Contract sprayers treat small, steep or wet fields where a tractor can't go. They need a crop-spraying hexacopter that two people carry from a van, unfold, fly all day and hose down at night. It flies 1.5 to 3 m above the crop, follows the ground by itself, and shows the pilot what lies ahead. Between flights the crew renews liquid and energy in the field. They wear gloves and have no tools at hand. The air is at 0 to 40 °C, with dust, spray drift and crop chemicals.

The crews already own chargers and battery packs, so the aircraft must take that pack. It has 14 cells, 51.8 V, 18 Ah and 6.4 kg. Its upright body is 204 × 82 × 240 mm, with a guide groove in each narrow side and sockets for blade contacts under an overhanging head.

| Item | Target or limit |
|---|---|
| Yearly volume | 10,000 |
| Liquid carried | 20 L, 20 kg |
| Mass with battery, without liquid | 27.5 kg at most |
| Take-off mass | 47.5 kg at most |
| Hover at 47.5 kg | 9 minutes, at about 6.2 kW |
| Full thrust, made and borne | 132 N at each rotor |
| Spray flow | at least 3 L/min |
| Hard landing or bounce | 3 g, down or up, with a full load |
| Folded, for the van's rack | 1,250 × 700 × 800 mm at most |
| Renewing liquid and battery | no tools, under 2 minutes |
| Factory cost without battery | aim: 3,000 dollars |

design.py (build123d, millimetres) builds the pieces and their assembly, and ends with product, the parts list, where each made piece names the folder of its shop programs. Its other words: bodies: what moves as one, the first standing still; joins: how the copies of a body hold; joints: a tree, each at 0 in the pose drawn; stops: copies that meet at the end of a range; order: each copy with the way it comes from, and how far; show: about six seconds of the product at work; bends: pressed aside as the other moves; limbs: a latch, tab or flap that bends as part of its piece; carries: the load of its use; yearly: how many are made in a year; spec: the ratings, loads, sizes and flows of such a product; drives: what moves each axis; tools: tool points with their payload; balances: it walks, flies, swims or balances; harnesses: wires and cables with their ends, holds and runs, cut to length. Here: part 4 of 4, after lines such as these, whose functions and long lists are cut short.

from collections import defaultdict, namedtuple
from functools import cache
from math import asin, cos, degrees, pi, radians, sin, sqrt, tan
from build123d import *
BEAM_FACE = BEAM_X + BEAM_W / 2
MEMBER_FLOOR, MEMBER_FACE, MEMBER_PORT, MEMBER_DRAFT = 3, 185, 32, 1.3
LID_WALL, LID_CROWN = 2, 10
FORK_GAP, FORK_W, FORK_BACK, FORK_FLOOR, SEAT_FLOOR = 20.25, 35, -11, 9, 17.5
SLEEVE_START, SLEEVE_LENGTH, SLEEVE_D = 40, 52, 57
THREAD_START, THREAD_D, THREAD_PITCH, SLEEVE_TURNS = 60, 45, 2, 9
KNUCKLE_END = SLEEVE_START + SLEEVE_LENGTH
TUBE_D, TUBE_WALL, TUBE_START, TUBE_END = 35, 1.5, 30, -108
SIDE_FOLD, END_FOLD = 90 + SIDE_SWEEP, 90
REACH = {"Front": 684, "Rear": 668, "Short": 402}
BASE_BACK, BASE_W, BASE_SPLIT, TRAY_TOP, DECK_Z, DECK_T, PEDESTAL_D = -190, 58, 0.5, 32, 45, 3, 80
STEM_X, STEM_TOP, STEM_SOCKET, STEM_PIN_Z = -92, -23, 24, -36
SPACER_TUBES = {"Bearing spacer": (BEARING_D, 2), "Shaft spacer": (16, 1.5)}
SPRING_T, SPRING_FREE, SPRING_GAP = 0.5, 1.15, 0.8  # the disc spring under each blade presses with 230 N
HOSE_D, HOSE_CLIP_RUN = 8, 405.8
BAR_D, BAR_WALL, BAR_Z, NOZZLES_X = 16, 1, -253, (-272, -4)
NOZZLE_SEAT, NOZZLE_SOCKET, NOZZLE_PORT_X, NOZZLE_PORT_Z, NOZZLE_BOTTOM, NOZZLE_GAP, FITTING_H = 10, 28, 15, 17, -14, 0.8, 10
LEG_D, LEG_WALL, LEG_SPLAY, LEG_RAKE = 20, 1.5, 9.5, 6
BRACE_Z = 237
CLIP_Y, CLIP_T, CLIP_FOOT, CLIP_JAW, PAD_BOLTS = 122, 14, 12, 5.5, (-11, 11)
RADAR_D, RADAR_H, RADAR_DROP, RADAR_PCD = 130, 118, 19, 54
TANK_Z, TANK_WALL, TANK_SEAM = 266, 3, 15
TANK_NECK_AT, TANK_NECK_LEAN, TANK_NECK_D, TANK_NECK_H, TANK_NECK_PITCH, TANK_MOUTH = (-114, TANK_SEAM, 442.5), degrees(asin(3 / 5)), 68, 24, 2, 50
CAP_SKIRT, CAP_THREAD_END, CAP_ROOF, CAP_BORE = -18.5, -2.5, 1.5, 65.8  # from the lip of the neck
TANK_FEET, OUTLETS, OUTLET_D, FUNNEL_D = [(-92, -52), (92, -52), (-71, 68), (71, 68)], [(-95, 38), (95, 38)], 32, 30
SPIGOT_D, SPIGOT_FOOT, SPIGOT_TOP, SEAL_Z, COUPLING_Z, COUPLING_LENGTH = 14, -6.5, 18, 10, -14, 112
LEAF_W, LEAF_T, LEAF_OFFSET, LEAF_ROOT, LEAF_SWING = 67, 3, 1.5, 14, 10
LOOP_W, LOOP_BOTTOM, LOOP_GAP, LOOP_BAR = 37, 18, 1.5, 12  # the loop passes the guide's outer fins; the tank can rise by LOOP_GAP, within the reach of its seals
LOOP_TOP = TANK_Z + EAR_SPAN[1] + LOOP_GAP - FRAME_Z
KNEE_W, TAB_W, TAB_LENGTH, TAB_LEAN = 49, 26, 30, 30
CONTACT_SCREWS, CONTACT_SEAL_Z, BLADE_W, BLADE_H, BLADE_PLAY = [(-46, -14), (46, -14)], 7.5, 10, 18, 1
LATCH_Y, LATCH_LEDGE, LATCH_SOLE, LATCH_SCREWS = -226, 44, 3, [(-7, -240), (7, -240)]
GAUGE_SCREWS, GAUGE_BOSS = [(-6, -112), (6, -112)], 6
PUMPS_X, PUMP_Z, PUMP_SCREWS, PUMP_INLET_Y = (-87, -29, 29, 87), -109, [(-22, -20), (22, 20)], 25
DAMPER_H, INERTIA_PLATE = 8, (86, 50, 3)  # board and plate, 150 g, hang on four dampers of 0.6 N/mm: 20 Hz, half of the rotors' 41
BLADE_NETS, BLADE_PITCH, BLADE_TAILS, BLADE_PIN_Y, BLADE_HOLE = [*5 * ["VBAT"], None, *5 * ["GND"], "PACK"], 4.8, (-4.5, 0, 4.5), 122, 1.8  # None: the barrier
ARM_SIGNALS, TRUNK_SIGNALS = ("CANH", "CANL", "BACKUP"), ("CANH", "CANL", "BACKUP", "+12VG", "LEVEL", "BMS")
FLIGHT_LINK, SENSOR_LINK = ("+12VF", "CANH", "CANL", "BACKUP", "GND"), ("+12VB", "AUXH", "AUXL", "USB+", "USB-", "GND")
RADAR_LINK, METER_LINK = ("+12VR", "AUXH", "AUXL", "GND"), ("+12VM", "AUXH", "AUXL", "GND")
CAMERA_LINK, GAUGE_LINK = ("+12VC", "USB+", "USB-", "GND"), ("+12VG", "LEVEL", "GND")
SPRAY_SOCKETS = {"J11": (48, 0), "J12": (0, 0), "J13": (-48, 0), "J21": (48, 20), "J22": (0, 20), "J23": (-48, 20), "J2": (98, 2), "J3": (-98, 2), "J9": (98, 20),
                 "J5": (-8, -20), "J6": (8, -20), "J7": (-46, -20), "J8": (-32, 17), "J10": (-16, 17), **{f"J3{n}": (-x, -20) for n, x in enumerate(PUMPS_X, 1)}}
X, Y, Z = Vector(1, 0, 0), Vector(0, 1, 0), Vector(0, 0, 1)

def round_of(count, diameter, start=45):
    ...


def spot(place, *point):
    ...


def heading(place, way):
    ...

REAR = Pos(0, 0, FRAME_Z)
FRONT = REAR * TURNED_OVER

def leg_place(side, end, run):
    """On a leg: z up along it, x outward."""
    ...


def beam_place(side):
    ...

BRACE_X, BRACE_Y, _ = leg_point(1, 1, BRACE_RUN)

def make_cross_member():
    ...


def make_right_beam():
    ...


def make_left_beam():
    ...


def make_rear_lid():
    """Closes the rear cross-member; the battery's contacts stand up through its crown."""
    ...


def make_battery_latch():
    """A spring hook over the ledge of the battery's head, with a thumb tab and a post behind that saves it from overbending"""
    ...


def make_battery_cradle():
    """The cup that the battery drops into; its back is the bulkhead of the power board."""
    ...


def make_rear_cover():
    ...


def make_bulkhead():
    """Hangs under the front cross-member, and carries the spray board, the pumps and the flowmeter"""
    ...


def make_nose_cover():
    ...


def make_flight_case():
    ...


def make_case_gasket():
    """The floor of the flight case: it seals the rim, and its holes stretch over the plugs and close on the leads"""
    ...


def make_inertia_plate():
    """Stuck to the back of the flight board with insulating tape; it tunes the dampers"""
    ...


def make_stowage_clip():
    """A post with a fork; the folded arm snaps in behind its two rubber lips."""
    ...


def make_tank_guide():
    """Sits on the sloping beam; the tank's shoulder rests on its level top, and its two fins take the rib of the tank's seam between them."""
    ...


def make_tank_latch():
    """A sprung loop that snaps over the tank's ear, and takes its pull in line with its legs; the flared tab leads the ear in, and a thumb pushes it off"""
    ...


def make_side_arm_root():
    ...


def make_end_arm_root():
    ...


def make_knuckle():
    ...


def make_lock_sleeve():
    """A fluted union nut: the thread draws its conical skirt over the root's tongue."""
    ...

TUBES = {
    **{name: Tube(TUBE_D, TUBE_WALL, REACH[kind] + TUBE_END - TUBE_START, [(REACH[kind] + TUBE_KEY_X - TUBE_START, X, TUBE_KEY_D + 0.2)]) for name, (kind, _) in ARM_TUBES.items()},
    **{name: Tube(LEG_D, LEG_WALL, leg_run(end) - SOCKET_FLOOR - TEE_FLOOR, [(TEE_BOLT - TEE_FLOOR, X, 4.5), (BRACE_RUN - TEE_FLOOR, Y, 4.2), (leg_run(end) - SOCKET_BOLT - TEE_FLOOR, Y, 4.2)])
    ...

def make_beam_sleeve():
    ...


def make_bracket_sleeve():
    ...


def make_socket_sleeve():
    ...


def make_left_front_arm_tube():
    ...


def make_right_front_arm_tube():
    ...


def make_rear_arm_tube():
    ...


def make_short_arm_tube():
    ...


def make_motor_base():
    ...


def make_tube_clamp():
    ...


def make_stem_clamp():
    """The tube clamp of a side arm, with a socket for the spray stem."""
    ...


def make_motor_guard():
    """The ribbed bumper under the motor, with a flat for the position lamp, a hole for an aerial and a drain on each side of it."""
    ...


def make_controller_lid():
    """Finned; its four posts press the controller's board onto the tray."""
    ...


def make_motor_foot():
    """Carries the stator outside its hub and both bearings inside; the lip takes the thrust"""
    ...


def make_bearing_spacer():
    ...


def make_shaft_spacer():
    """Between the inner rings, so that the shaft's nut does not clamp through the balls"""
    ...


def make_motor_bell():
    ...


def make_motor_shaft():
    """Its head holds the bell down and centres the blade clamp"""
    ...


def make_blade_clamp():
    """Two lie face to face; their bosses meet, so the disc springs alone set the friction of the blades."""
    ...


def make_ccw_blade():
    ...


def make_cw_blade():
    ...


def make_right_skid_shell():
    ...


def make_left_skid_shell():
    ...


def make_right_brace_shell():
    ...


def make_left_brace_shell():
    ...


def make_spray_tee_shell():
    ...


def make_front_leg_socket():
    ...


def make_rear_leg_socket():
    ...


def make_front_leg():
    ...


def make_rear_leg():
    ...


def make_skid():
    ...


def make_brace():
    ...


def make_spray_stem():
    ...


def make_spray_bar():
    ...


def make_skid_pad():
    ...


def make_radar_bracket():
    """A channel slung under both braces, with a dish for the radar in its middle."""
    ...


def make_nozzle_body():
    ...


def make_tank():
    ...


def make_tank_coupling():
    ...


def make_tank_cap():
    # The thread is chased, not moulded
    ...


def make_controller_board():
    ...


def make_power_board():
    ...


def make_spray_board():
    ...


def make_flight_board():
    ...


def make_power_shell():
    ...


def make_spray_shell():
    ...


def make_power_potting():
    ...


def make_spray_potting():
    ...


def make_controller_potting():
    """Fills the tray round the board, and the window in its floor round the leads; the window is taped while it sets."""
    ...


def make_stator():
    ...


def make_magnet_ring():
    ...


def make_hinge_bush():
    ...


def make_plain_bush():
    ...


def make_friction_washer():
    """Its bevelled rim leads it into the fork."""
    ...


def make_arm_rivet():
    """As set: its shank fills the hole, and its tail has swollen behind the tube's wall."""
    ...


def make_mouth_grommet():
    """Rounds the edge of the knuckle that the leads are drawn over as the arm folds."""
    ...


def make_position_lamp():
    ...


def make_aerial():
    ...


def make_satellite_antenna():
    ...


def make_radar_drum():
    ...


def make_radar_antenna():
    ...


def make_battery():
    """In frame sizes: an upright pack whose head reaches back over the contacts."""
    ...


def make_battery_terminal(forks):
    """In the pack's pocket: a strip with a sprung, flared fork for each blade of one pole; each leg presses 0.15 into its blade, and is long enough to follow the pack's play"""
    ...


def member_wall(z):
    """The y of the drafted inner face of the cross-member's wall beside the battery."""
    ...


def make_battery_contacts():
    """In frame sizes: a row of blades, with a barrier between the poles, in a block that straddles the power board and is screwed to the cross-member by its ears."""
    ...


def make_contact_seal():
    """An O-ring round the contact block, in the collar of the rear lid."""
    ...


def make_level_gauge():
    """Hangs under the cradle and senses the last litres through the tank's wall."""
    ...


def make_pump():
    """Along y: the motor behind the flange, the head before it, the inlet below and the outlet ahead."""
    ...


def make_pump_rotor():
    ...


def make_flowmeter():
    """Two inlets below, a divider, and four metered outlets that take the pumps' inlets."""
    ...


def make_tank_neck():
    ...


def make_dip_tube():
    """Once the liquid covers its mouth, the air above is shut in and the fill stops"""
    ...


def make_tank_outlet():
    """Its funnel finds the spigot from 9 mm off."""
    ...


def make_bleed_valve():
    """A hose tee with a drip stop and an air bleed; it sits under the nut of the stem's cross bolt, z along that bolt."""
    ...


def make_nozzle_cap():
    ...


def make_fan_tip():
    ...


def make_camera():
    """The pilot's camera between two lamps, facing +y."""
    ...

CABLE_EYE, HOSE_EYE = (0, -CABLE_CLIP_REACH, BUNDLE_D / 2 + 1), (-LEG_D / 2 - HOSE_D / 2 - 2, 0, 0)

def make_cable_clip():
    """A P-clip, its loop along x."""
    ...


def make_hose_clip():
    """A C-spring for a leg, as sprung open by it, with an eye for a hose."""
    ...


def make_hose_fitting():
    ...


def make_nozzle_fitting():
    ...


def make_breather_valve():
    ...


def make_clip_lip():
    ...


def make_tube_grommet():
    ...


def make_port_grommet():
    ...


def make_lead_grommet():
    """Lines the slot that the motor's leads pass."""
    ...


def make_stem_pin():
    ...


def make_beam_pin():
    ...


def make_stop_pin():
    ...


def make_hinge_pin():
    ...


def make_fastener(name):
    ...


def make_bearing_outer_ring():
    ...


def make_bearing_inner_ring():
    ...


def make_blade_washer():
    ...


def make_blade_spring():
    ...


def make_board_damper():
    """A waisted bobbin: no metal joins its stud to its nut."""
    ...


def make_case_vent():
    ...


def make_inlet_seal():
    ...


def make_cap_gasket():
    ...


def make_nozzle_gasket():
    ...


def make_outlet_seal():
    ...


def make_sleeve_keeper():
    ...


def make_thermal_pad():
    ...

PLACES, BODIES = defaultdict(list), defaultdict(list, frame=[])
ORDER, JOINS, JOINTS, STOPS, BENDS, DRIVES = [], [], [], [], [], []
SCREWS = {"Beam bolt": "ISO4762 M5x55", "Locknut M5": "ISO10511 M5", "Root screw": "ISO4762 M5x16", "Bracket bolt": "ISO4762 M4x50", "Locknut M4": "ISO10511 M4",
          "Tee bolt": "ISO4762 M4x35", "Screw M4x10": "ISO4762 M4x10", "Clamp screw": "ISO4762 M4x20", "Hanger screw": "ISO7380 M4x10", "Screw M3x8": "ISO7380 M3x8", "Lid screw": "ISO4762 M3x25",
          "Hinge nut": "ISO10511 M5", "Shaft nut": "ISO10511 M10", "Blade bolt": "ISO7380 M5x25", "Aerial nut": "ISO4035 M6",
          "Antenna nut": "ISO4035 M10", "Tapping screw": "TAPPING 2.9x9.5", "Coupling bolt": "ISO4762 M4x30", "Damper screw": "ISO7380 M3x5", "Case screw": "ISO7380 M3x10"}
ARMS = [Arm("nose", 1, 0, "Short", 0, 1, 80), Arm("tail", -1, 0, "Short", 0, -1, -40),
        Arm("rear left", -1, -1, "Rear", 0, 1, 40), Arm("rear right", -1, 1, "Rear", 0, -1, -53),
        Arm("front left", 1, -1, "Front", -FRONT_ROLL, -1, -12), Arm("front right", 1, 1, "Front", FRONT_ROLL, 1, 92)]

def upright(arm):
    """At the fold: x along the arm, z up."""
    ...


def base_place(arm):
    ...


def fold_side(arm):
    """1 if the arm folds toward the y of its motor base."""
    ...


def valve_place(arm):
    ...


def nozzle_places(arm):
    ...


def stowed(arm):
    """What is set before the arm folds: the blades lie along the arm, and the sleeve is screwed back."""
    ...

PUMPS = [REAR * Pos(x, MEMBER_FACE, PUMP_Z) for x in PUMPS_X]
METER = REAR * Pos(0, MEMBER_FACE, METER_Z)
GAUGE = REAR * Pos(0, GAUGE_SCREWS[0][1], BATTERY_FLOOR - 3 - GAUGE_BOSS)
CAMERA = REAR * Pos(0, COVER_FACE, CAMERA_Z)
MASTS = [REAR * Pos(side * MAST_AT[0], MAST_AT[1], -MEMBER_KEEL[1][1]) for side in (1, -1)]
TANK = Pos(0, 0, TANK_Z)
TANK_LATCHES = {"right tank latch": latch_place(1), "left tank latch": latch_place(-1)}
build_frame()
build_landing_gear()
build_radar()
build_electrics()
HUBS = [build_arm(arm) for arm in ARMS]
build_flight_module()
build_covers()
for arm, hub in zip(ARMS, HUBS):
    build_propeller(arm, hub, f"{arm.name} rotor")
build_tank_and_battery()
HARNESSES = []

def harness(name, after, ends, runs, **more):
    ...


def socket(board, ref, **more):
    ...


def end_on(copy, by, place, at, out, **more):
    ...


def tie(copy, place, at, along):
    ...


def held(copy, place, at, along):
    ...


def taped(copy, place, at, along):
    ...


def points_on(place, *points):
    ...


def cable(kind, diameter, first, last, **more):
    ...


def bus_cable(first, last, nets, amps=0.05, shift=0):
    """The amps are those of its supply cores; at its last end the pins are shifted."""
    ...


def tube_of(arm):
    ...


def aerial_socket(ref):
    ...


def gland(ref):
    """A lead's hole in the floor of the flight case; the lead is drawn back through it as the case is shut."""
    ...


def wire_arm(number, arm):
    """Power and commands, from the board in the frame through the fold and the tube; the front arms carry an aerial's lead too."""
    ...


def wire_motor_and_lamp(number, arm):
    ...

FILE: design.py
def wire_trunks():
    """The plugs go on after the wires are drawn through the beams."""
    for side, name, ref in ((-1, "Left", "J2"), (1, "Right", "J3")):
        corner = [(side * 120, -208, -52), (side * 141, -190, -58)]
        holds = {mouth: taped(f"{name} beam-1", beam_place(side), (-side * 7.2, end * 162, end * 1.3), Y) for mouth, end in (("rear mouth", -1), ("front mouth", 1))}
        holds |= {"rear fork": {"at": spot(REAR, side * 21, -241, -76), "along": Vector(side * 0.15, 0.45, 0.88)}, "front fork": {"at": spot(REAR, side * 98, 246, 0), "along": Vector(0, -0.5, 0.87)}}
        run = ["rear fork", 176, *points_on(REAR, (side * 34, -224, -57), (side * 60, -213, -52), *corner), "rear mouth", 326,
               "front mouth", 144, *points_on(FRONT, *reversed(corner), (side * 103, -220, -32)), "front fork"]
        runs = [["rear", 60, "rear fork"], {"via": run, "cover": "braid"}, ["front fork", 48, "front"]]
        wires = [["VBAT", "rear.1", "front.1", "AWG8 silicone red", 32], ["GND", "rear.2", "front.2", "AWG8 silicone black", 32]]
        ends = {"rear": socket("Power board-1", ref, out=-Y, fitted_in_place=True), "front": socket("Spray board-1", ref, out=Y, fitted_in_place=True)}
        if side < 0:
            ends |= {"rear signals": socket("Power board-1", "J9"), "front signals": socket("Spray board-1", "J9")}
            runs += [["rear signals", 55, spot(REAR, -20, -232, -96), "rear fork"], ["front fork", 56, spot(REAR, -98, 238, -17), "front signals"]]
        harness(f"{name.lower()} trunk", "@spray board", ends, runs, holds=holds, wires=wires, cables=[bus_cable("rear signals", "front signals", TRUNK_SIGNALS)] if side < 0 else [])


def wire_sensors_and_pumps():
    spray = lambda ref, **more: socket("Spray board-1", ref, **more)
    for name, below, above, nets in (("flight link", "J8", "J1", FLIGHT_LINK), ("sensor link", "J10", "J6", SENSOR_LINK)):
        harness(name, "Case vent-1", {"spray": spray(below, keyed="by the colour of its housing"), "flight": socket("Flight board-1", above)},
                [["spray", 125, spot(REAR, -SPRAY_SOCKETS[below][0], 226, 22), "gland", 9.5, "flight"]], holds={"gland": gland(above)}, cables=[bus_cable("spray", "flight", nets, 0.5)])
    for number, (place, ref) in enumerate(zip(MASTS, ("J3", "J2")), 1):
        ends = {"flight": aerial_socket(ref), "antenna": end_on(f"Satellite antenna-{number}", "lead", place, (0, 0, -10), -Z)}
        harness(f"satellite lead {number}", "Case vent-1", ends, [["flight", 16.5, "gland", 120, "antenna"]], holds={"gland": gland(ref)}, cables=[cable("50 ohm coax", 1.37, "flight", "antenna")])
    harness("camera", "@flight module", {"spray": spray("J7", keyed="by the length of its lead"), "camera": end_on("Camera-1", "lead", CAMERA, (20, -4, 0), -Y)},
            [["spray", 90, spot(REAR, 34, 236, -62), "camera"]], cables=[bus_cable("spray", "camera", CAMERA_LINK, 0.5)])
    harness("flowmeter", "Flowmeter-1", {"spray": spray("J6", keyed="blue housing"), "meter": end_on("Flowmeter-1", "lead", METER, (-3, PUMP_INLET_Y + 5, 14), Z)},
            [["spray", 95, spot(REAR, -4, 224, -85), "meter"]], cables=[bus_cable("spray", "meter", METER_LINK, 0.15)])

    holds = {"meter": tie("Flowmeter-1", METER, (70, PUMP_INLET_Y + 16.2, 7), X), "leg": tie("Front leg-1", leg_place(1, 1, 320.8), (0, LEG_D / 2 + 2.2, 0), -Z),
             **{name: tie("Brace-1", Pos(0, BRACE_Y, BRACE_Z), (x, BAR_D / 2 + 2.2, 0), -X) for name, x in (("knee", 145), ("brace", 66))}}
    harness("radar", "Flowmeter-1", {"spray": spray("J5", keyed="red housing"), "radar": end_on("Radar drum-1", "lead", PLACES["Radar drum"][0], (40, 38, 5), Y)},
            [["spray", 140, spot(REAR, 4, 226, -85), "meter", 205, "leg", 125, "knee", 82, "brace", 150, (42, BRACE_Y, BRACE_Z - 18), "radar"]], holds=holds, cables=[bus_cable("spray", "radar", RADAR_LINK, 1)])
    harness("level gauge", "@power board", {"power": socket("Power board-1", "J4"), "gauge": end_on("Level gauge-1", "lead", GAUGE, (0, -6, -3), -Y)},
            [["power", 90, *points_on(REAR, (0, -220, -185), (0, -200, -198)), "floor", 51, "gauge"]], holds={"floor": taped("Battery cradle-1", GAUGE, (0, -55, GAUGE_BOSS - 2), Y)},
            cables=[bus_cable("power", "gauge", GAUGE_LINK)])
    for number, place in enumerate(PUMPS, 1):
        nets = ((f"PUMP{number}", "red", 0.6), (f"SPEED{number}", "yellow", 0.01), ("GND", "black", 0.6))
        ends = {"spray": spray(f"J3{number}", keyed="by the length of its lead"), "pump": end_on(f"Pump-{number}", "lead", place, (0, 32, 21), Z, row=-X, pitch=2)}
        harness(f"pump {number}", "Flowmeter-1", ends, [["spray", 40, "pump"]], wires=[[net, f"spray.{pin}", f"pump.{pin}", f"AWG24 {colour}", amps] for pin, (net, colour, amps) in enumerate(nets, 1)])


def hose(name, size, first, last, run, **more):
    harness(name, "Rear lid-1", {"inlet": first, "outlet": last}, [["inlet", *run, "outlet"]], cables=[cable("black PU hose", size, "inlet", "outlet")], **more)


def lay_suction_hoses():
    for number, place in enumerate(PLACES["Tank coupling"], 1):
        hose(f"suction hose {number}", 12, end_on(f"Hose fitting-{number}", "fitting", place, (0, COUPLING_LENGTH + FITTING_H, 0), Y),
             end_on("Flowmeter-1", "fitting", METER, (place.position.X, PUMP_INLET_Y, -24), -Z), [180])


def lay_spray_hoses(number, arm):
    """From a pump round the fold, along the side of the arm that faces out when it is stowed, and down the stem to both nozzles."""
    side, front, valve = arm.side, arm.end > 0, f"Bleed valve-{number}"
    pump = PUMPS_X.index(side * PUMPS_X[3 if front else 2])
    on_arm = lambda x, angle: tie(tube_of(arm), upright(arm) * Rot(-fold_side(arm) * angle, 0, 0), (x, 0, -(TUBE_D + HOSE_D) / 2 - 0.2), X)
    holds = {"root": on_arm(140, 170 if front else 10), "inner": on_arm(265, 90), "outer": on_arm(355, 90), "tip": on_arm(455, 25),
             "stem": tie(f"Spray stem-{number}", base_place(arm), (STEM_X, fold_side(arm) * ((LEG_D + HOSE_D) / 2 + 0.2), -135), -Z)}
    if front:  # over the fold, clear of the rear arm's stowed blades
        holds["post"] = tie(f"Stowage clip-{number - 2}", REAR, (side * (BEAM_FACE + 11), CLIP_Y + (CLIP_T + HOSE_D) / 2 + 1, 12), Z)
        start = [293, *points_on(REAR, (side * 118, 268, -108), (side * 152, 225, -102), (side * 170, 150, -60)), "post", 287, spot(REAR, side * 205, 165, 112)]
    else:
        holds["meter"] = tie("Flowmeter-1", METER, (side * 104, PUMP_INLET_Y + 18.2, -3), X * side)
        for name, end, first in (("front leg", 1, 1), ("rear leg", -1, 3)):
            holds[name] = held(f"Hose clip-{first + (side < 0)}", leg_place(side, end, HOSE_CLIP_RUN), HOSE_EYE, Y * -side)
        start = [215, *points_on(REAR, (side * 30, 272, -140), (side * 50, 240, -165)), "meter", 148, "front leg", 234, "rear leg", 250]
    hose(f"{arm.name} hose", HOSE_D, end_on(f"Pump-{pump + 1}", "fitting", PUMPS[pump], (0, 50, 0), Y), end_on(valve, "fitting", valve_place(arm), (0, 32, 7), Y),
         [*start, "root", 131, "inner", 90.5, "outer", 105, "tip", REACH[arm.kind] - 480, spot(base_place(arm), STEM_X - 40, fold_side(arm) * 8, -60), "stem", 61], holds=holds)
    for count, place in enumerate(nozzle_places(arm), 2 * number - 1):
        port = 1 if heading(valve_place(arm), X).dot(heading(place, X)) < 0 else -1
        run, holds = ([97, "bar", 56], {"bar": tie(f"Spray bar-{number}", place, (80, 0, BAR_D / 2 + 3.2), -X)}) if count % 2 else ([62], {})
        hose(f"nozzle hose {count}", 6, end_on(valve, "fitting", valve_place(arm), (16 * port, 16, 7), X * port),
             end_on(f"Nozzle fitting-{count}", "fitting", place, (NOZZLE_PORT_X + FITTING_H, 0, NOZZLE_PORT_Z), X), run, holds=holds)


wire_trunks()
wire_sensors_and_pumps()
lay_suction_hoses()
for number, arm in enumerate(ARMS, 1):
    wire_arm(number, arm)
    wire_motor_and_lamp(number, arm)
for number, arm in enumerate(ARMS[2:], 1):
    lay_spray_hoses(number, arm)


def copies(piece, part):
    return [place * part for place in PLACES[piece]]


def fasteners(piece):
    return copies(piece, make_fastener(SCREWS[piece]))


if __name__ == "__main__":
    assembly = Compound(children=[
        *copies("Cross-member", make_cross_member()),  # Cross-member
        *copies("Side arm root", make_side_arm_root()),  # Side arm root
        *copies("End arm root", make_end_arm_root()),  # End arm root
        *copies("Knuckle", make_knuckle()),  # Knuckle
        *copies("Motor base", make_motor_base()),  # Motor base
        *copies("Tube clamp", make_tube_clamp()),  # Tube clamp
        *copies("Stem clamp", make_stem_clamp()),  # Stem clamp
        *copies("Controller lid", make_controller_lid()),  # Controller lid
        *copies("Motor foot", make_motor_foot()),  # Motor foot
        *copies("Motor bell", make_motor_bell()),  # Motor bell
        *copies("Blade clamp", make_blade_clamp()),  # Blade clamp
        *copies("Front leg socket", make_front_leg_socket()),  # Front leg socket
        *copies("Rear leg socket", make_rear_leg_socket()),  # Rear leg socket
        *copies("Flight case", make_flight_case()),  # Flight case
        *copies("Right beam", make_right_beam()),  # Right beam

        *copies("Left beam", make_left_beam()),  # Left beam
        *copies("Left front arm tube", make_left_front_arm_tube()),  # Left front arm tube
        *copies("Right front arm tube", make_right_front_arm_tube()),  # Right front arm tube
        *copies("Rear arm tube", make_rear_arm_tube()),  # Rear arm tube
        *copies("Short arm tube", make_short_arm_tube()),  # Short arm tube
        *copies("Front leg", make_front_leg()),  # Front leg
        *copies("Rear leg", make_rear_leg()),  # Rear leg
        *copies("Beam sleeve", make_beam_sleeve()),  # Beam sleeve
        *copies("Bracket sleeve", make_bracket_sleeve()),  # Bracket sleeve
        *copies("Socket sleeve", make_socket_sleeve()),  # Socket sleeve
        *copies("Skid", make_skid()),  # Skid
        *copies("Brace", make_brace()),  # Brace
        *copies("Spray stem", make_spray_stem()),  # Spray stem
        *copies("Spray bar", make_spray_bar()),  # Spray bar
        *copies("Bearing spacer", make_bearing_spacer()),  # Bearing spacer
        *copies("Shaft spacer", make_shaft_spacer()),  # Shaft spacer
        *copies("Motor shaft", make_motor_shaft()),  # Motor shaft
        *copies("CCW blade", make_ccw_blade()),  # CCW blade
        *copies("CW blade", make_cw_blade()),  # CW blade
        *copies("Nozzle body", make_nozzle_body()),  # Nozzle body
        *copies("Radar bracket", make_radar_bracket()),  # Radar bracket
        *copies("Bulkhead", make_bulkhead()),  # Bulkhead
        *copies("Tank guide", make_tank_guide()),  # Tank guide
        *copies("Tank latch", make_tank_latch()),  # Tank latch
        *copies("Tank coupling", make_tank_coupling()),  # Tank coupling
        *copies("Right skid shell", make_right_skid_shell()),  # Right skid shell
        *copies("Left skid shell", make_left_skid_shell()),  # Left skid shell
        *copies("Right brace shell", make_right_brace_shell()),  # Right brace shell
        *copies("Left brace shell", make_left_brace_shell()),  # Left brace shell
        *copies("Spray tee shell", make_spray_tee_shell()),  # Spray tee shell
        *copies("Stowage clip", make_stowage_clip()),  # Stowage clip
        *copies("Battery cradle", make_battery_cradle()),  # Battery cradle
        *copies("Lock sleeve", make_lock_sleeve()),  # Lock sleeve
        *copies("Motor guard", make_motor_guard()),  # Motor guard
        *copies("Rear cover", make_rear_cover()),  # Rear cover
        *copies("Rear lid", make_rear_lid()),  # Rear lid
        *copies("Nose cover", make_nose_cover()),  # Nose cover
        *copies("Battery latch", make_battery_latch()),  # Battery latch
        *copies("Tank", make_tank()),  # Tank
        *copies("Tank cap", make_tank_cap()),  # Tank cap
        *copies("Skid pad", make_skid_pad()),  # Skid pad
        *copies("Controller board", make_controller_board()),  # Controller board
        *copies("Power board", make_power_board()),  # Power board
        *copies("Spray board", make_spray_board()),  # Spray board
        *copies("Flight board", make_flight_board()),  # Flight board
        *copies("Power shell", make_power_shell()),  # Power shell
        *copies("Spray shell", make_spray_shell()),  # Spray shell
        *copies("Case gasket", make_case_gasket()),  # Case gasket
        *copies("Inertia plate", make_inertia_plate()),  # Inertia plate
        *copies("Controller potting", make_controller_potting()),  # Controller potting
        *copies("Power potting", make_power_potting()),  # Power potting
        *copies("Spray potting", make_spray_potting()),  # Spray potting
        *copies("Arm rivet", make_arm_rivet()),  # Arm rivet
        *copies("Stem pin", make_stem_pin()),  # Stem pin
        *copies("Beam pin", make_beam_pin()),  # Beam pin
        *copies("Stop pin", make_stop_pin()),  # Stop pin
        *copies("Hinge pin", make_hinge_pin()),  # Hinge pin
        *copies("Blade spring", make_blade_spring()),  # Blade spring
        *copies("Clip lip", make_clip_lip()),  # Clip lip
        *copies("Breather valve", make_breather_valve()),  # Breather valve
        *copies("Bearing outer ring", make_bearing_outer_ring()),  # Bearing outer ring
        *copies("Bearing inner ring", make_bearing_inner_ring()),  # Bearing inner ring
        *copies("Stator", make_stator()),  # Stator
        *copies("Magnet ring", make_magnet_ring()),  # Magnet ring
        *copies("Hinge bush", make_hinge_bush()),  # Hinge bush
        *copies("Plain bush", make_plain_bush()),  # Plain bush
        *copies("Friction washer", make_friction_washer()),  # Friction washer
        *copies("Blade washer", make_blade_washer()),  # Blade washer
        *copies("Thermal pad", make_thermal_pad()),  # Thermal pad
        *copies("Board damper", make_board_damper()),  # Board damper
        *copies("Cap gasket", make_cap_gasket()),  # Cap gasket
        *copies("Cable clip", make_cable_clip()),  # Cable clip
        *copies("Hose clip", make_hose_clip()),  # Hose clip
        *copies("Hose fitting", make_hose_fitting()),  # Hose fitting
        *copies("Nozzle fitting", make_nozzle_fitting()),  # Nozzle fitting
        *copies("Tube grommet", make_tube_grommet()),  # Tube grommet
        *copies("Port grommet", make_port_grommet()),  # Port grommet
        *copies("Lead grommet", make_lead_grommet()),  # Lead grommet
        *copies("Mouth grommet", make_mouth_grommet()),  # Mouth grommet
        *copies("Nozzle gasket", make_nozzle_gasket()),  # Nozzle gasket
        *copies("Outlet seal", make_outlet_seal()),  # Outlet seal
        *copies("Inlet seal", make_inlet_seal()),  # Inlet seal
        *copies("Contact seal", make_contact_seal()),  # Contact seal
        *copies("Case vent", make_case_vent()),  # Case vent
        *copies("Sleeve keeper", make_sleeve_keeper()),  # Sleeve keeper
        *copies("Position lamp", make_position_lamp()),  # Position lamp
        *copies("Aerial", make_aerial()),  # Aerial
        *copies("Satellite antenna", make_satellite_antenna()),  # Satellite antenna
        *copies("Radar drum", make_radar_drum()),  # Radar drum
        *copies("Radar antenna", make_radar_antenna()),  # Radar antenna
        *copies("Pump", make_pump()),  # Pump
        *copies("Pump rotor", make_pump_rotor()),  # Pump rotor
        *copies("Flowmeter", make_flowmeter()),  # Flowmeter
        *copies("Level gauge", make_level_gauge()),  # Level gauge
        *copies("Tank neck", make_tank_neck()),  # Tank neck
        *copies("Dip tube", make_dip_tube()),  # Dip tube
        *copies("Tank outlet", make_tank_outlet()),  # Tank outlet
        *copies("Bleed valve", make_bleed_valve()),  # Bleed valve
        *copies("Nozzle cap", make_nozzle_cap()),  # Nozzle cap
        *copies("Fan tip", make_fan_tip()),  # Fan tip
        *copies("Camera", make_camera()),  # Camera
        *copies("Battery", make_battery()),  # Battery
        *copies("Battery terminal", make_battery_terminal(BLADE_NETS.count("VBAT"))),  # Battery terminal
        *copies("Signal terminal", make_battery_terminal(1)),  # Signal terminal
        *copies("Battery contacts", make_battery_contacts()),  # Battery contacts
        *fasteners("Beam bolt"),  # Beam bolt
        *fasteners("Locknut M5"),  # Locknut M5
        *fasteners("Root screw"),  # Root screw
        *fasteners("Bracket bolt"),  # Bracket bolt
        *fasteners("Locknut M4"),  # Locknut M4
        *fasteners("Tee bolt"),  # Tee bolt
        *fasteners("Screw M4x10"),  # Screw M4x10
        *fasteners("Clamp screw"),  # Clamp screw
        *fasteners("Hanger screw"),  # Hanger screw
        *fasteners("Screw M3x8"),  # Screw M3x8
        *fasteners("Lid screw"),  # Lid screw
        *fasteners("Hinge nut"),  # Hinge nut
        *fasteners("Shaft nut"),  # Shaft nut
        *fasteners("Blade bolt"),  # Blade bolt
        *fasteners("Aerial nut"),  # Aerial nut
        *fasteners("Antenna nut"),  # Antenna nut
        *fasteners("Tapping screw"),  # Tapping screw
        *fasteners("Coupling bolt"),  # Coupling bolt
        *fasteners("Damper screw"),  # Damper screw
        *fasteners("Case screw"),  # Case screw
    ])


def made(material, finish, *names):
    return {name: {"folder": name.lower().replace(" ", "_").replace("-", "_"), "material": material, "finish": finish} for name in names}


def thread(male, diameter, pitch, start, end):
    return {"male": male, "d": diameter, "pitch": pitch, "from": start, "to": end}


MOTOR = "frameless brushless outrunner motor 100 x 15, 75 rpm/V, 58.8 V 2400 W"
PUMP = "brushless pump motor with diaphragm head and driver, 60 V 30 W, 1.5 L/min at 4 bar"
RADAR = "rotating 24 GHz radar with its motor, 1.5 to 30 m, 12 V 12 W, IP67"
NOZZLE = "flat fan nozzle 110-01 in its cap, M10 x 1"
BATTERY = "lithium-polymer battery 14S 51.8 V 18 Ah 15C with protection board, thermistor, fuse, switch and 10 ohm pre-charge"
BLACK = "#1c1d20"
PIECES = {
    **made("aluminium A380", "#34373c paint", "Cross-member", "Side arm root", "End arm root", "Knuckle"),
    **made("aluminium A380", f"{BLACK} paint", "Motor base", "Tube clamp", "Stem clamp", "Controller lid", "Motor foot", "Motor bell", "Blade clamp", "Front leg socket", "Rear leg socket", "Flight case"),
    **made("aluminium 6061-T6", "black anodised aluminium", "Right beam", "Left beam", *TUBES),
    **made("aluminium 6061-T6", "aluminium", *SPACER_TUBES),
    **made("stainless steel 303", "stainless steel", "Motor shaft"),
    **made("PA6-GF30", f"{BLACK} plastic", "CCW blade", "CW blade", "Nozzle body", "Radar bracket", "Bulkhead", "Tank guide", "Tank latch", "Tank coupling"),
    **made("PA6-GF30", f"{BLACK} plastic", "Right skid shell", "Left skid shell", "Right brace shell", "Left brace shell", "Spray tee shell", "Stowage clip"),
    **made("PA6-GF30 V0", "#2c2f33 plastic", "Battery cradle"),
    **made("PA6-GF30", "#d8203a plastic", "Lock sleeve"),
    **made("PA6", f"{BLACK} plastic", "Motor guard"),
    **made("PC-ABS V0", "#34373c plastic", "Rear cover", "Rear lid", "Power shell", "Spray shell"),
    **made("PC-ABS V0", "#a8221e plastic", "Nose cover"),
    **made("acetal (POM)", f"{BLACK} plastic", "Battery latch"),
    **made("HDPE", "#e6e6dc plastic", "Tank"),
    **made("PP", "#44525a plastic", "Tank cap"),
    **made("rubber EPDM", "black rubber", "Skid pad", "Case gasket"),
    **made("brass C360", "brass", "Inertia plate"),
    **made("FR4", "green", "Controller board", "Power board", "Spray board", "Flight board"),
    **{name: {"bought": size, "finish": "stainless steel"} for name, size in SCREWS.items()},
    **{name: {"bought": f"coiled spring pin {size}, ISO 8748", "material": "stainless steel 420", "finish": "stainless steel", "grams": grams}
       for name, size, grams in (("Stem pin", "3 x 26", 0.9), ("Beam pin", "6 x 40", 5.8), ("Stop pin", "6 x 32", 4.6))},
    "Hinge pin": {"bought": "shoulder screw 6 x 35, M5, ISO 7379", "material": "stainless steel 304", "finish": "stainless steel", "grams": 12,
                  "threads": [thread(True, 5, 0.8, [0, 0, -FORK_W], [0, 0, -FORK_W - 9.5])]},
    "Blade spring": {"bought": f"disc spring 20 x 10.2 x {SPRING_T}, {SPRING_FREE} high, DIN 2093 C", "material": "stainless spring steel 301", "finish": "stainless steel", "grams": 0.9},
    "Clip lip": {"bought": "round cord 8 x 14", "material": "rubber EPDM", "finish": "black rubber", "grams": 0.8},
    "Breather valve": {"bought": "push-in duckbill valve for a 5 mm hole", "material": "rubber FKM", "finish": "black rubber", "grams": 0.3},
    "Bearing outer ring": {"bought": "BEARING 6001"},
    "Bearing inner ring": {"bought": "BEARING 6001"},
    "Stator": {"bought": MOTOR, "finish": "copper", "grams": 330},
    "Magnet ring": {"bought": MOTOR, "finish": f"{BLACK} paint", "grams": 130},
    "Hinge bush": {"bought": "flanged plain bush 6 x 8 x 9", "material": "acetal (POM)", "finish": "white plastic", "grams": 0.4},
    "Plain bush": {"bought": "plain bush 6 x 8 x 18", "material": "acetal (POM)", "finish": "white plastic", "grams": 0.6},
    "Friction washer": {"bought": "friction washer 8 x 17 x 1.4, 95 Shore A", "material": "TPU", "finish": "black rubber", "grams": 0.3},
    "Arm rivet": {"bought": "closed-end blind rivet 4 x 9.5, ISO 15973", "material": "aluminium 5052-H32", "finish": "aluminium", "grams": 0.5, "set": True},
    "Blade washer": {"bought": "PTFE-faced steel thrust washer 10.2 x 24 x 1", "material": "stainless steel 304", "finish": "stainless steel", "grams": 2.6},
    **{f"{name} potting": {"bought": f"two-part {resin} potting compound, UL94 V-0, a shot of {grams} g", "material": resin, "finish": "black rubber", "grams": grams}
       for name, resin, grams in (("Controller", "silicone", 50), ("Power", "polyurethane rubber", 110), ("Spray", "polyurethane rubber", 125))},
    "Thermal pad": {"bought": "self-adhesive thermal pad 40 x 40 x 3.5, 3 W/mK", "material": "rubber", "finish": "grey rubber", "grams": 10},
    "Board damper": {"bought": "silicone gel bobbin mount 8 x 8, M3 stud and nut, 0.6 N/mm", "material": "silicone", "finish": "black rubber", "grams": 1.2,
                     "threads": [thread(True, 3, 0.5, [0, 0, DAMPER_H], [0, 0, DAMPER_H + 4.5]), thread(False, 3, 0.5, [0, 0, 0], [0, 0, 4])]},
    "Case vent": {"bought": "push-in membrane vent for a 5 mm hole, IP67", "material": "PA6", "finish": f"{BLACK} plastic", "grams": 0.3},
    "Cap gasket": {"bought": "flat gasket 56 x 67 x 1.8", "material": "rubber EPDM", "finish": "black rubber", "grams": 2},
    "Cable clip": {"bought": "P-clip 9.5", "material": "PA6", "finish": f"{BLACK} plastic", "grams": 0.7},
    "Hose clip": {"bought": "crossed clip for tube 20 and hose 8", "material": "PA6", "finish": f"{BLACK} plastic", "grams": 1.3},
    "Hose fitting": {"bought": "union-nut fitting for hose 12, M10 x 1 with sealant", "material": "PP", "finish": f"{BLACK} plastic", "grams": 3, "threads": [thread(True, 10, 1, [0, 0, 0], [0, 0, -12])]},
    "Nozzle fitting": {"bought": "union-nut fitting for hose 6, M5 with sealant", "material": "stainless steel 316", "finish": "stainless steel", "grams": 5.5, "threads": [thread(True, 5, 0.8, [0, 0, 0], [0, 0, -6.5])]},
    "Tube grommet": {"bought": "plug grommet 33 x 9.5 x 6", "material": "rubber EPDM", "finish": "black rubber", "grams": 5},
    "Port grommet": {"bought": "split plug grommet 33 x 9.5 x 5", "material": "rubber EPDM", "finish": "black rubber", "grams": 4},
    "Lead grommet": {"bought": "oval grommet 11 x 22", "material": "rubber EPDM", "finish": "black rubber", "grams": 0.3},
    "Mouth grommet": {"bought": "edge grommet 30 x 24 x 7.5", "material": "rubber EPDM", "finish": "black rubber", "grams": 2},
    "Nozzle gasket": {"bought": "flat gasket 10 x 16 x 1", "material": "rubber FKM", "finish": "black rubber", "grams": 0.2},
    "Outlet seal": {"bought": "O-ring 13.5 x 1.5", "material": "rubber FKM", "finish": "black rubber", "grams": 0.1},
    "Inlet seal": {"bought": "O-ring 8 x 2.5", "material": "rubber FKM", "finish": "black rubber", "grams": 0.3},
    "Contact seal": {"bought": "O-ring 50 x 2", "material": "rubber EPDM", "finish": "black rubber", "grams": 0.6},
    "Sleeve keeper": {"bought": "rubber ring 34 x 48 x 4", "material": "rubber EPDM", "finish": "black rubber", "grams": 4},
    "Position lamp": {"bought": "sealed LED position lamp 12 V 0.5 W with an M5 socket", "finish": "#c9ccd2 plastic", "grams": 4},
    "Aerial": {"bought": "915 MHz and 2.4 GHz dual-band aerial with its lead", "finish": f"{BLACK} plastic", "grams": 12, "threads": [thread(True, 6, 1, [0, 0, 0], [0, 0, 7])]},
    "Satellite antenna": {"bought": "helical RTK satellite antenna with its lead", "finish": "#34373c plastic", "grams": 45, "threads": [thread(True, 10, 1.5, [0, 0, 0], [0, 0, -10])]},
    "Radar drum": {"bought": RADAR, "finish": "#2c2f33 plastic", "grams": 480, "threads": [thread(False, 4, 0.7, [x, y, 0], [x, y, -10]) for x, y in round_of(4, RADAR_PCD)]},
    "Radar antenna": {"bought": RADAR, "finish": "aluminium", "grams": 220},
    "Pump": {"bought": PUMP, "finish": f"{BLACK} plastic", "grams": 220},
    "Pump rotor": {"bought": PUMP, "finish": "stainless steel", "grams": 60},
    "Flowmeter": {"bought": "four-channel electromagnetic flowmeter with divider, 12 V 1.5 W", "finish": f"{BLACK} plastic", "grams": 240},
    "Level gauge": {"bought": "capacitive level sensor 12 V 0.1 W", "finish": f"{BLACK} plastic", "grams": 18},
    "Tank neck": {"bought": "spin-weld filler neck M68 x 2", "material": "HDPE", "finish": "#e6e6dc plastic", "grams": 32,
                  "threads": [thread(True, TANK_NECK_D, TANK_NECK_PITCH, [0, 0, TANK_NECK_H - 3], [0, 0, 3])]},
    "Dip tube": {"bought": "tube 45 x 2 x 137", "material": "HDPE", "finish": "#e6e6dc plastic", "grams": 35},
    "Tank outlet": {"bought": "spin-weld tank outlet with strainer, self-closing valve and 14 mm socket", "material": "HDPE", "finish": f"{BLACK} plastic", "grams": 25},
    "Bleed valve": {"bought": "hose tee 8-6-6 with anti-drip check valve and air bleed", "material": "PP", "finish": f"{BLACK} plastic", "grams": 10},
    "Nozzle cap": {"bought": NOZZLE, "material": "PP", "finish": f"{BLACK} plastic", "grams": 6, "threads": [thread(True, 10, 1, [0, 0, 0], [0, 0, 9])]},
    "Fan tip": {"bought": NOZZLE, "material": "PP", "finish": "#f0622a plastic", "grams": 3},
    "Camera": {"bought": "pilot's 720p USB camera with H.264 encoder and two lamps, 12 V 6 W, IP67", "finish": f"{BLACK} plastic", "grams": 60},
    "Battery": {"bought": BATTERY, "finish": "#8a8e94 plastic", "grams": 6400},
    "Battery terminal": {"bought": BATTERY, "material": "phosphor bronze", "finish": "copper", "grams": 5, "flexible": True},
    "Signal terminal": {"bought": BATTERY, "material": "phosphor bronze", "finish": "copper", "grams": 1, "flexible": True},
    "Battery contacts": {"bought": "11-blade battery connector with pole barrier, 80 V 300 A", "finish": f"{BLACK} plastic", "grams": 90,
                         "threads": [thread(False, 4, 0.7, [x, member_wall(z), z], [x, -MEMBER_FACE - 12, z]) for x, z in CONTACT_SCREWS]},
}
PIECES["Knuckle"]["threads"] = [thread(True, THREAD_D, THREAD_PITCH, [KNUCKLE_END, 0, 0], [THREAD_START, 0, 0])]
PIECES["Lock sleeve"]["threads"] = [thread(False, THREAD_D, THREAD_PITCH, [0, 0, THREAD_START - SLEEVE_START], [0, 0, SLEEVE_LENGTH])]
PIECES["Tank cap"]["threads"] = [thread(False, TANK_NECK_D, TANK_NECK_PITCH, [0, 0, CAP_SKIRT], [0, 0, CAP_THREAD_END])]

SPRAYING = {"radar": 2160, **{f"pump {number}": 3600 for number in range(1, 5)}, **{f"{arm.name} rotor": 2160 * arm.hand for arm in ARMS}}
STOWING = {name: value + SPRAYING.get(name, 0) for arm in ARMS for name, value in stowed(arm).items()}

product = {
    "name": "Crop-spraying hexacopter, 20 litres",
    "yearly": 10000,
    "pieces": PIECES,
    "bodies": BODIES,
    "joins": JOINS,
    "joints": JOINTS,
    "stops": STOPS,
    "bends": BENDS,
    "limbs": [{"name": "latch", "of": "Battery latch-1", "box": [[-14, -5.5, 5.5], [14, 3, 60]], "at": spot(REAR, 0, LATCH_Y - 1.1, LID_CROWN + 5.5), "axis": [1, 0, 0], "range": [0, 6]},
              *({"name": name, "of": f"Tank latch-{number}", "box": [[-1, -LEAF_W, LOOP_BOTTOM], [TAB_LENGTH, LEAF_W, LOOP_TOP + LOOP_BAR + TAB_LENGTH]],
                 "at": spot(place, LEAF_OFFSET + LEAF_T / 2, 0, LOOP_BOTTOM), "axis": heading(place, Y), "range": [0, LEAF_SWING]} for number, (name, place) in enumerate(TANK_LATCHES.items(), 1))],
    "drives": DRIVES,
    "tools": [{"on": "Tank-1", "at": spot(TANK, 0, TANK_SEAM, 230), "payload_kg": 20}],
    "balances": True,
    "carries": [{"on": ["Tank-1"], "newtons": 200}],
    "harnesses": HARNESSES,
    "order": ORDER,
    "show": [{"move": SPRAYING, "seconds": 4, "steady": True},
             {"move": STOWING, "seconds": 1.2},
             {"move": {f"{arm.name} fold": SIDE_FOLD if arm.side else END_FOLD for arm in ARMS if arm.kind != "Front"}, "seconds": 1.2},
             {"move": {f"{arm.name} fold": SIDE_FOLD for arm in ARMS if arm.kind == "Front"}, "seconds": 1.2}],
    # The power and the hours are those of a hover at 47.5 kg; each load is a rotor's full thrust.
    "spec": {"grams": 27500, "volts": 51.8, "watts": 6200, "run_hours": 0.15, "size": [None, None, 772],
             "flows": [{"of": "water", "bar": 0.05, "in": spot(TANK, *OUTLETS[0], SPIGOT_TOP + 4), "out": spot(PLACES["Tank coupling"][0], 0, COUPLING_LENGTH + 8, 0), "bore": 5},
                       {"of": "water", "bar": 4, "in": spot(PLACES["Nozzle body"][0], NOZZLE_PORT_X + 8, 0, NOZZLE_PORT_Z), "out": spot(PLACES["Fan tip"][0], 0, 0, -15), "bore": 2.5}],
             "loads": [{"on": f"Motor base-{number}", "newtons": 132, "way": [0, 0, 1], "at": spot(base_place(arm), 0, 0, DECK_Z)} for number, arm in enumerate(ARMS, 1)]},
}
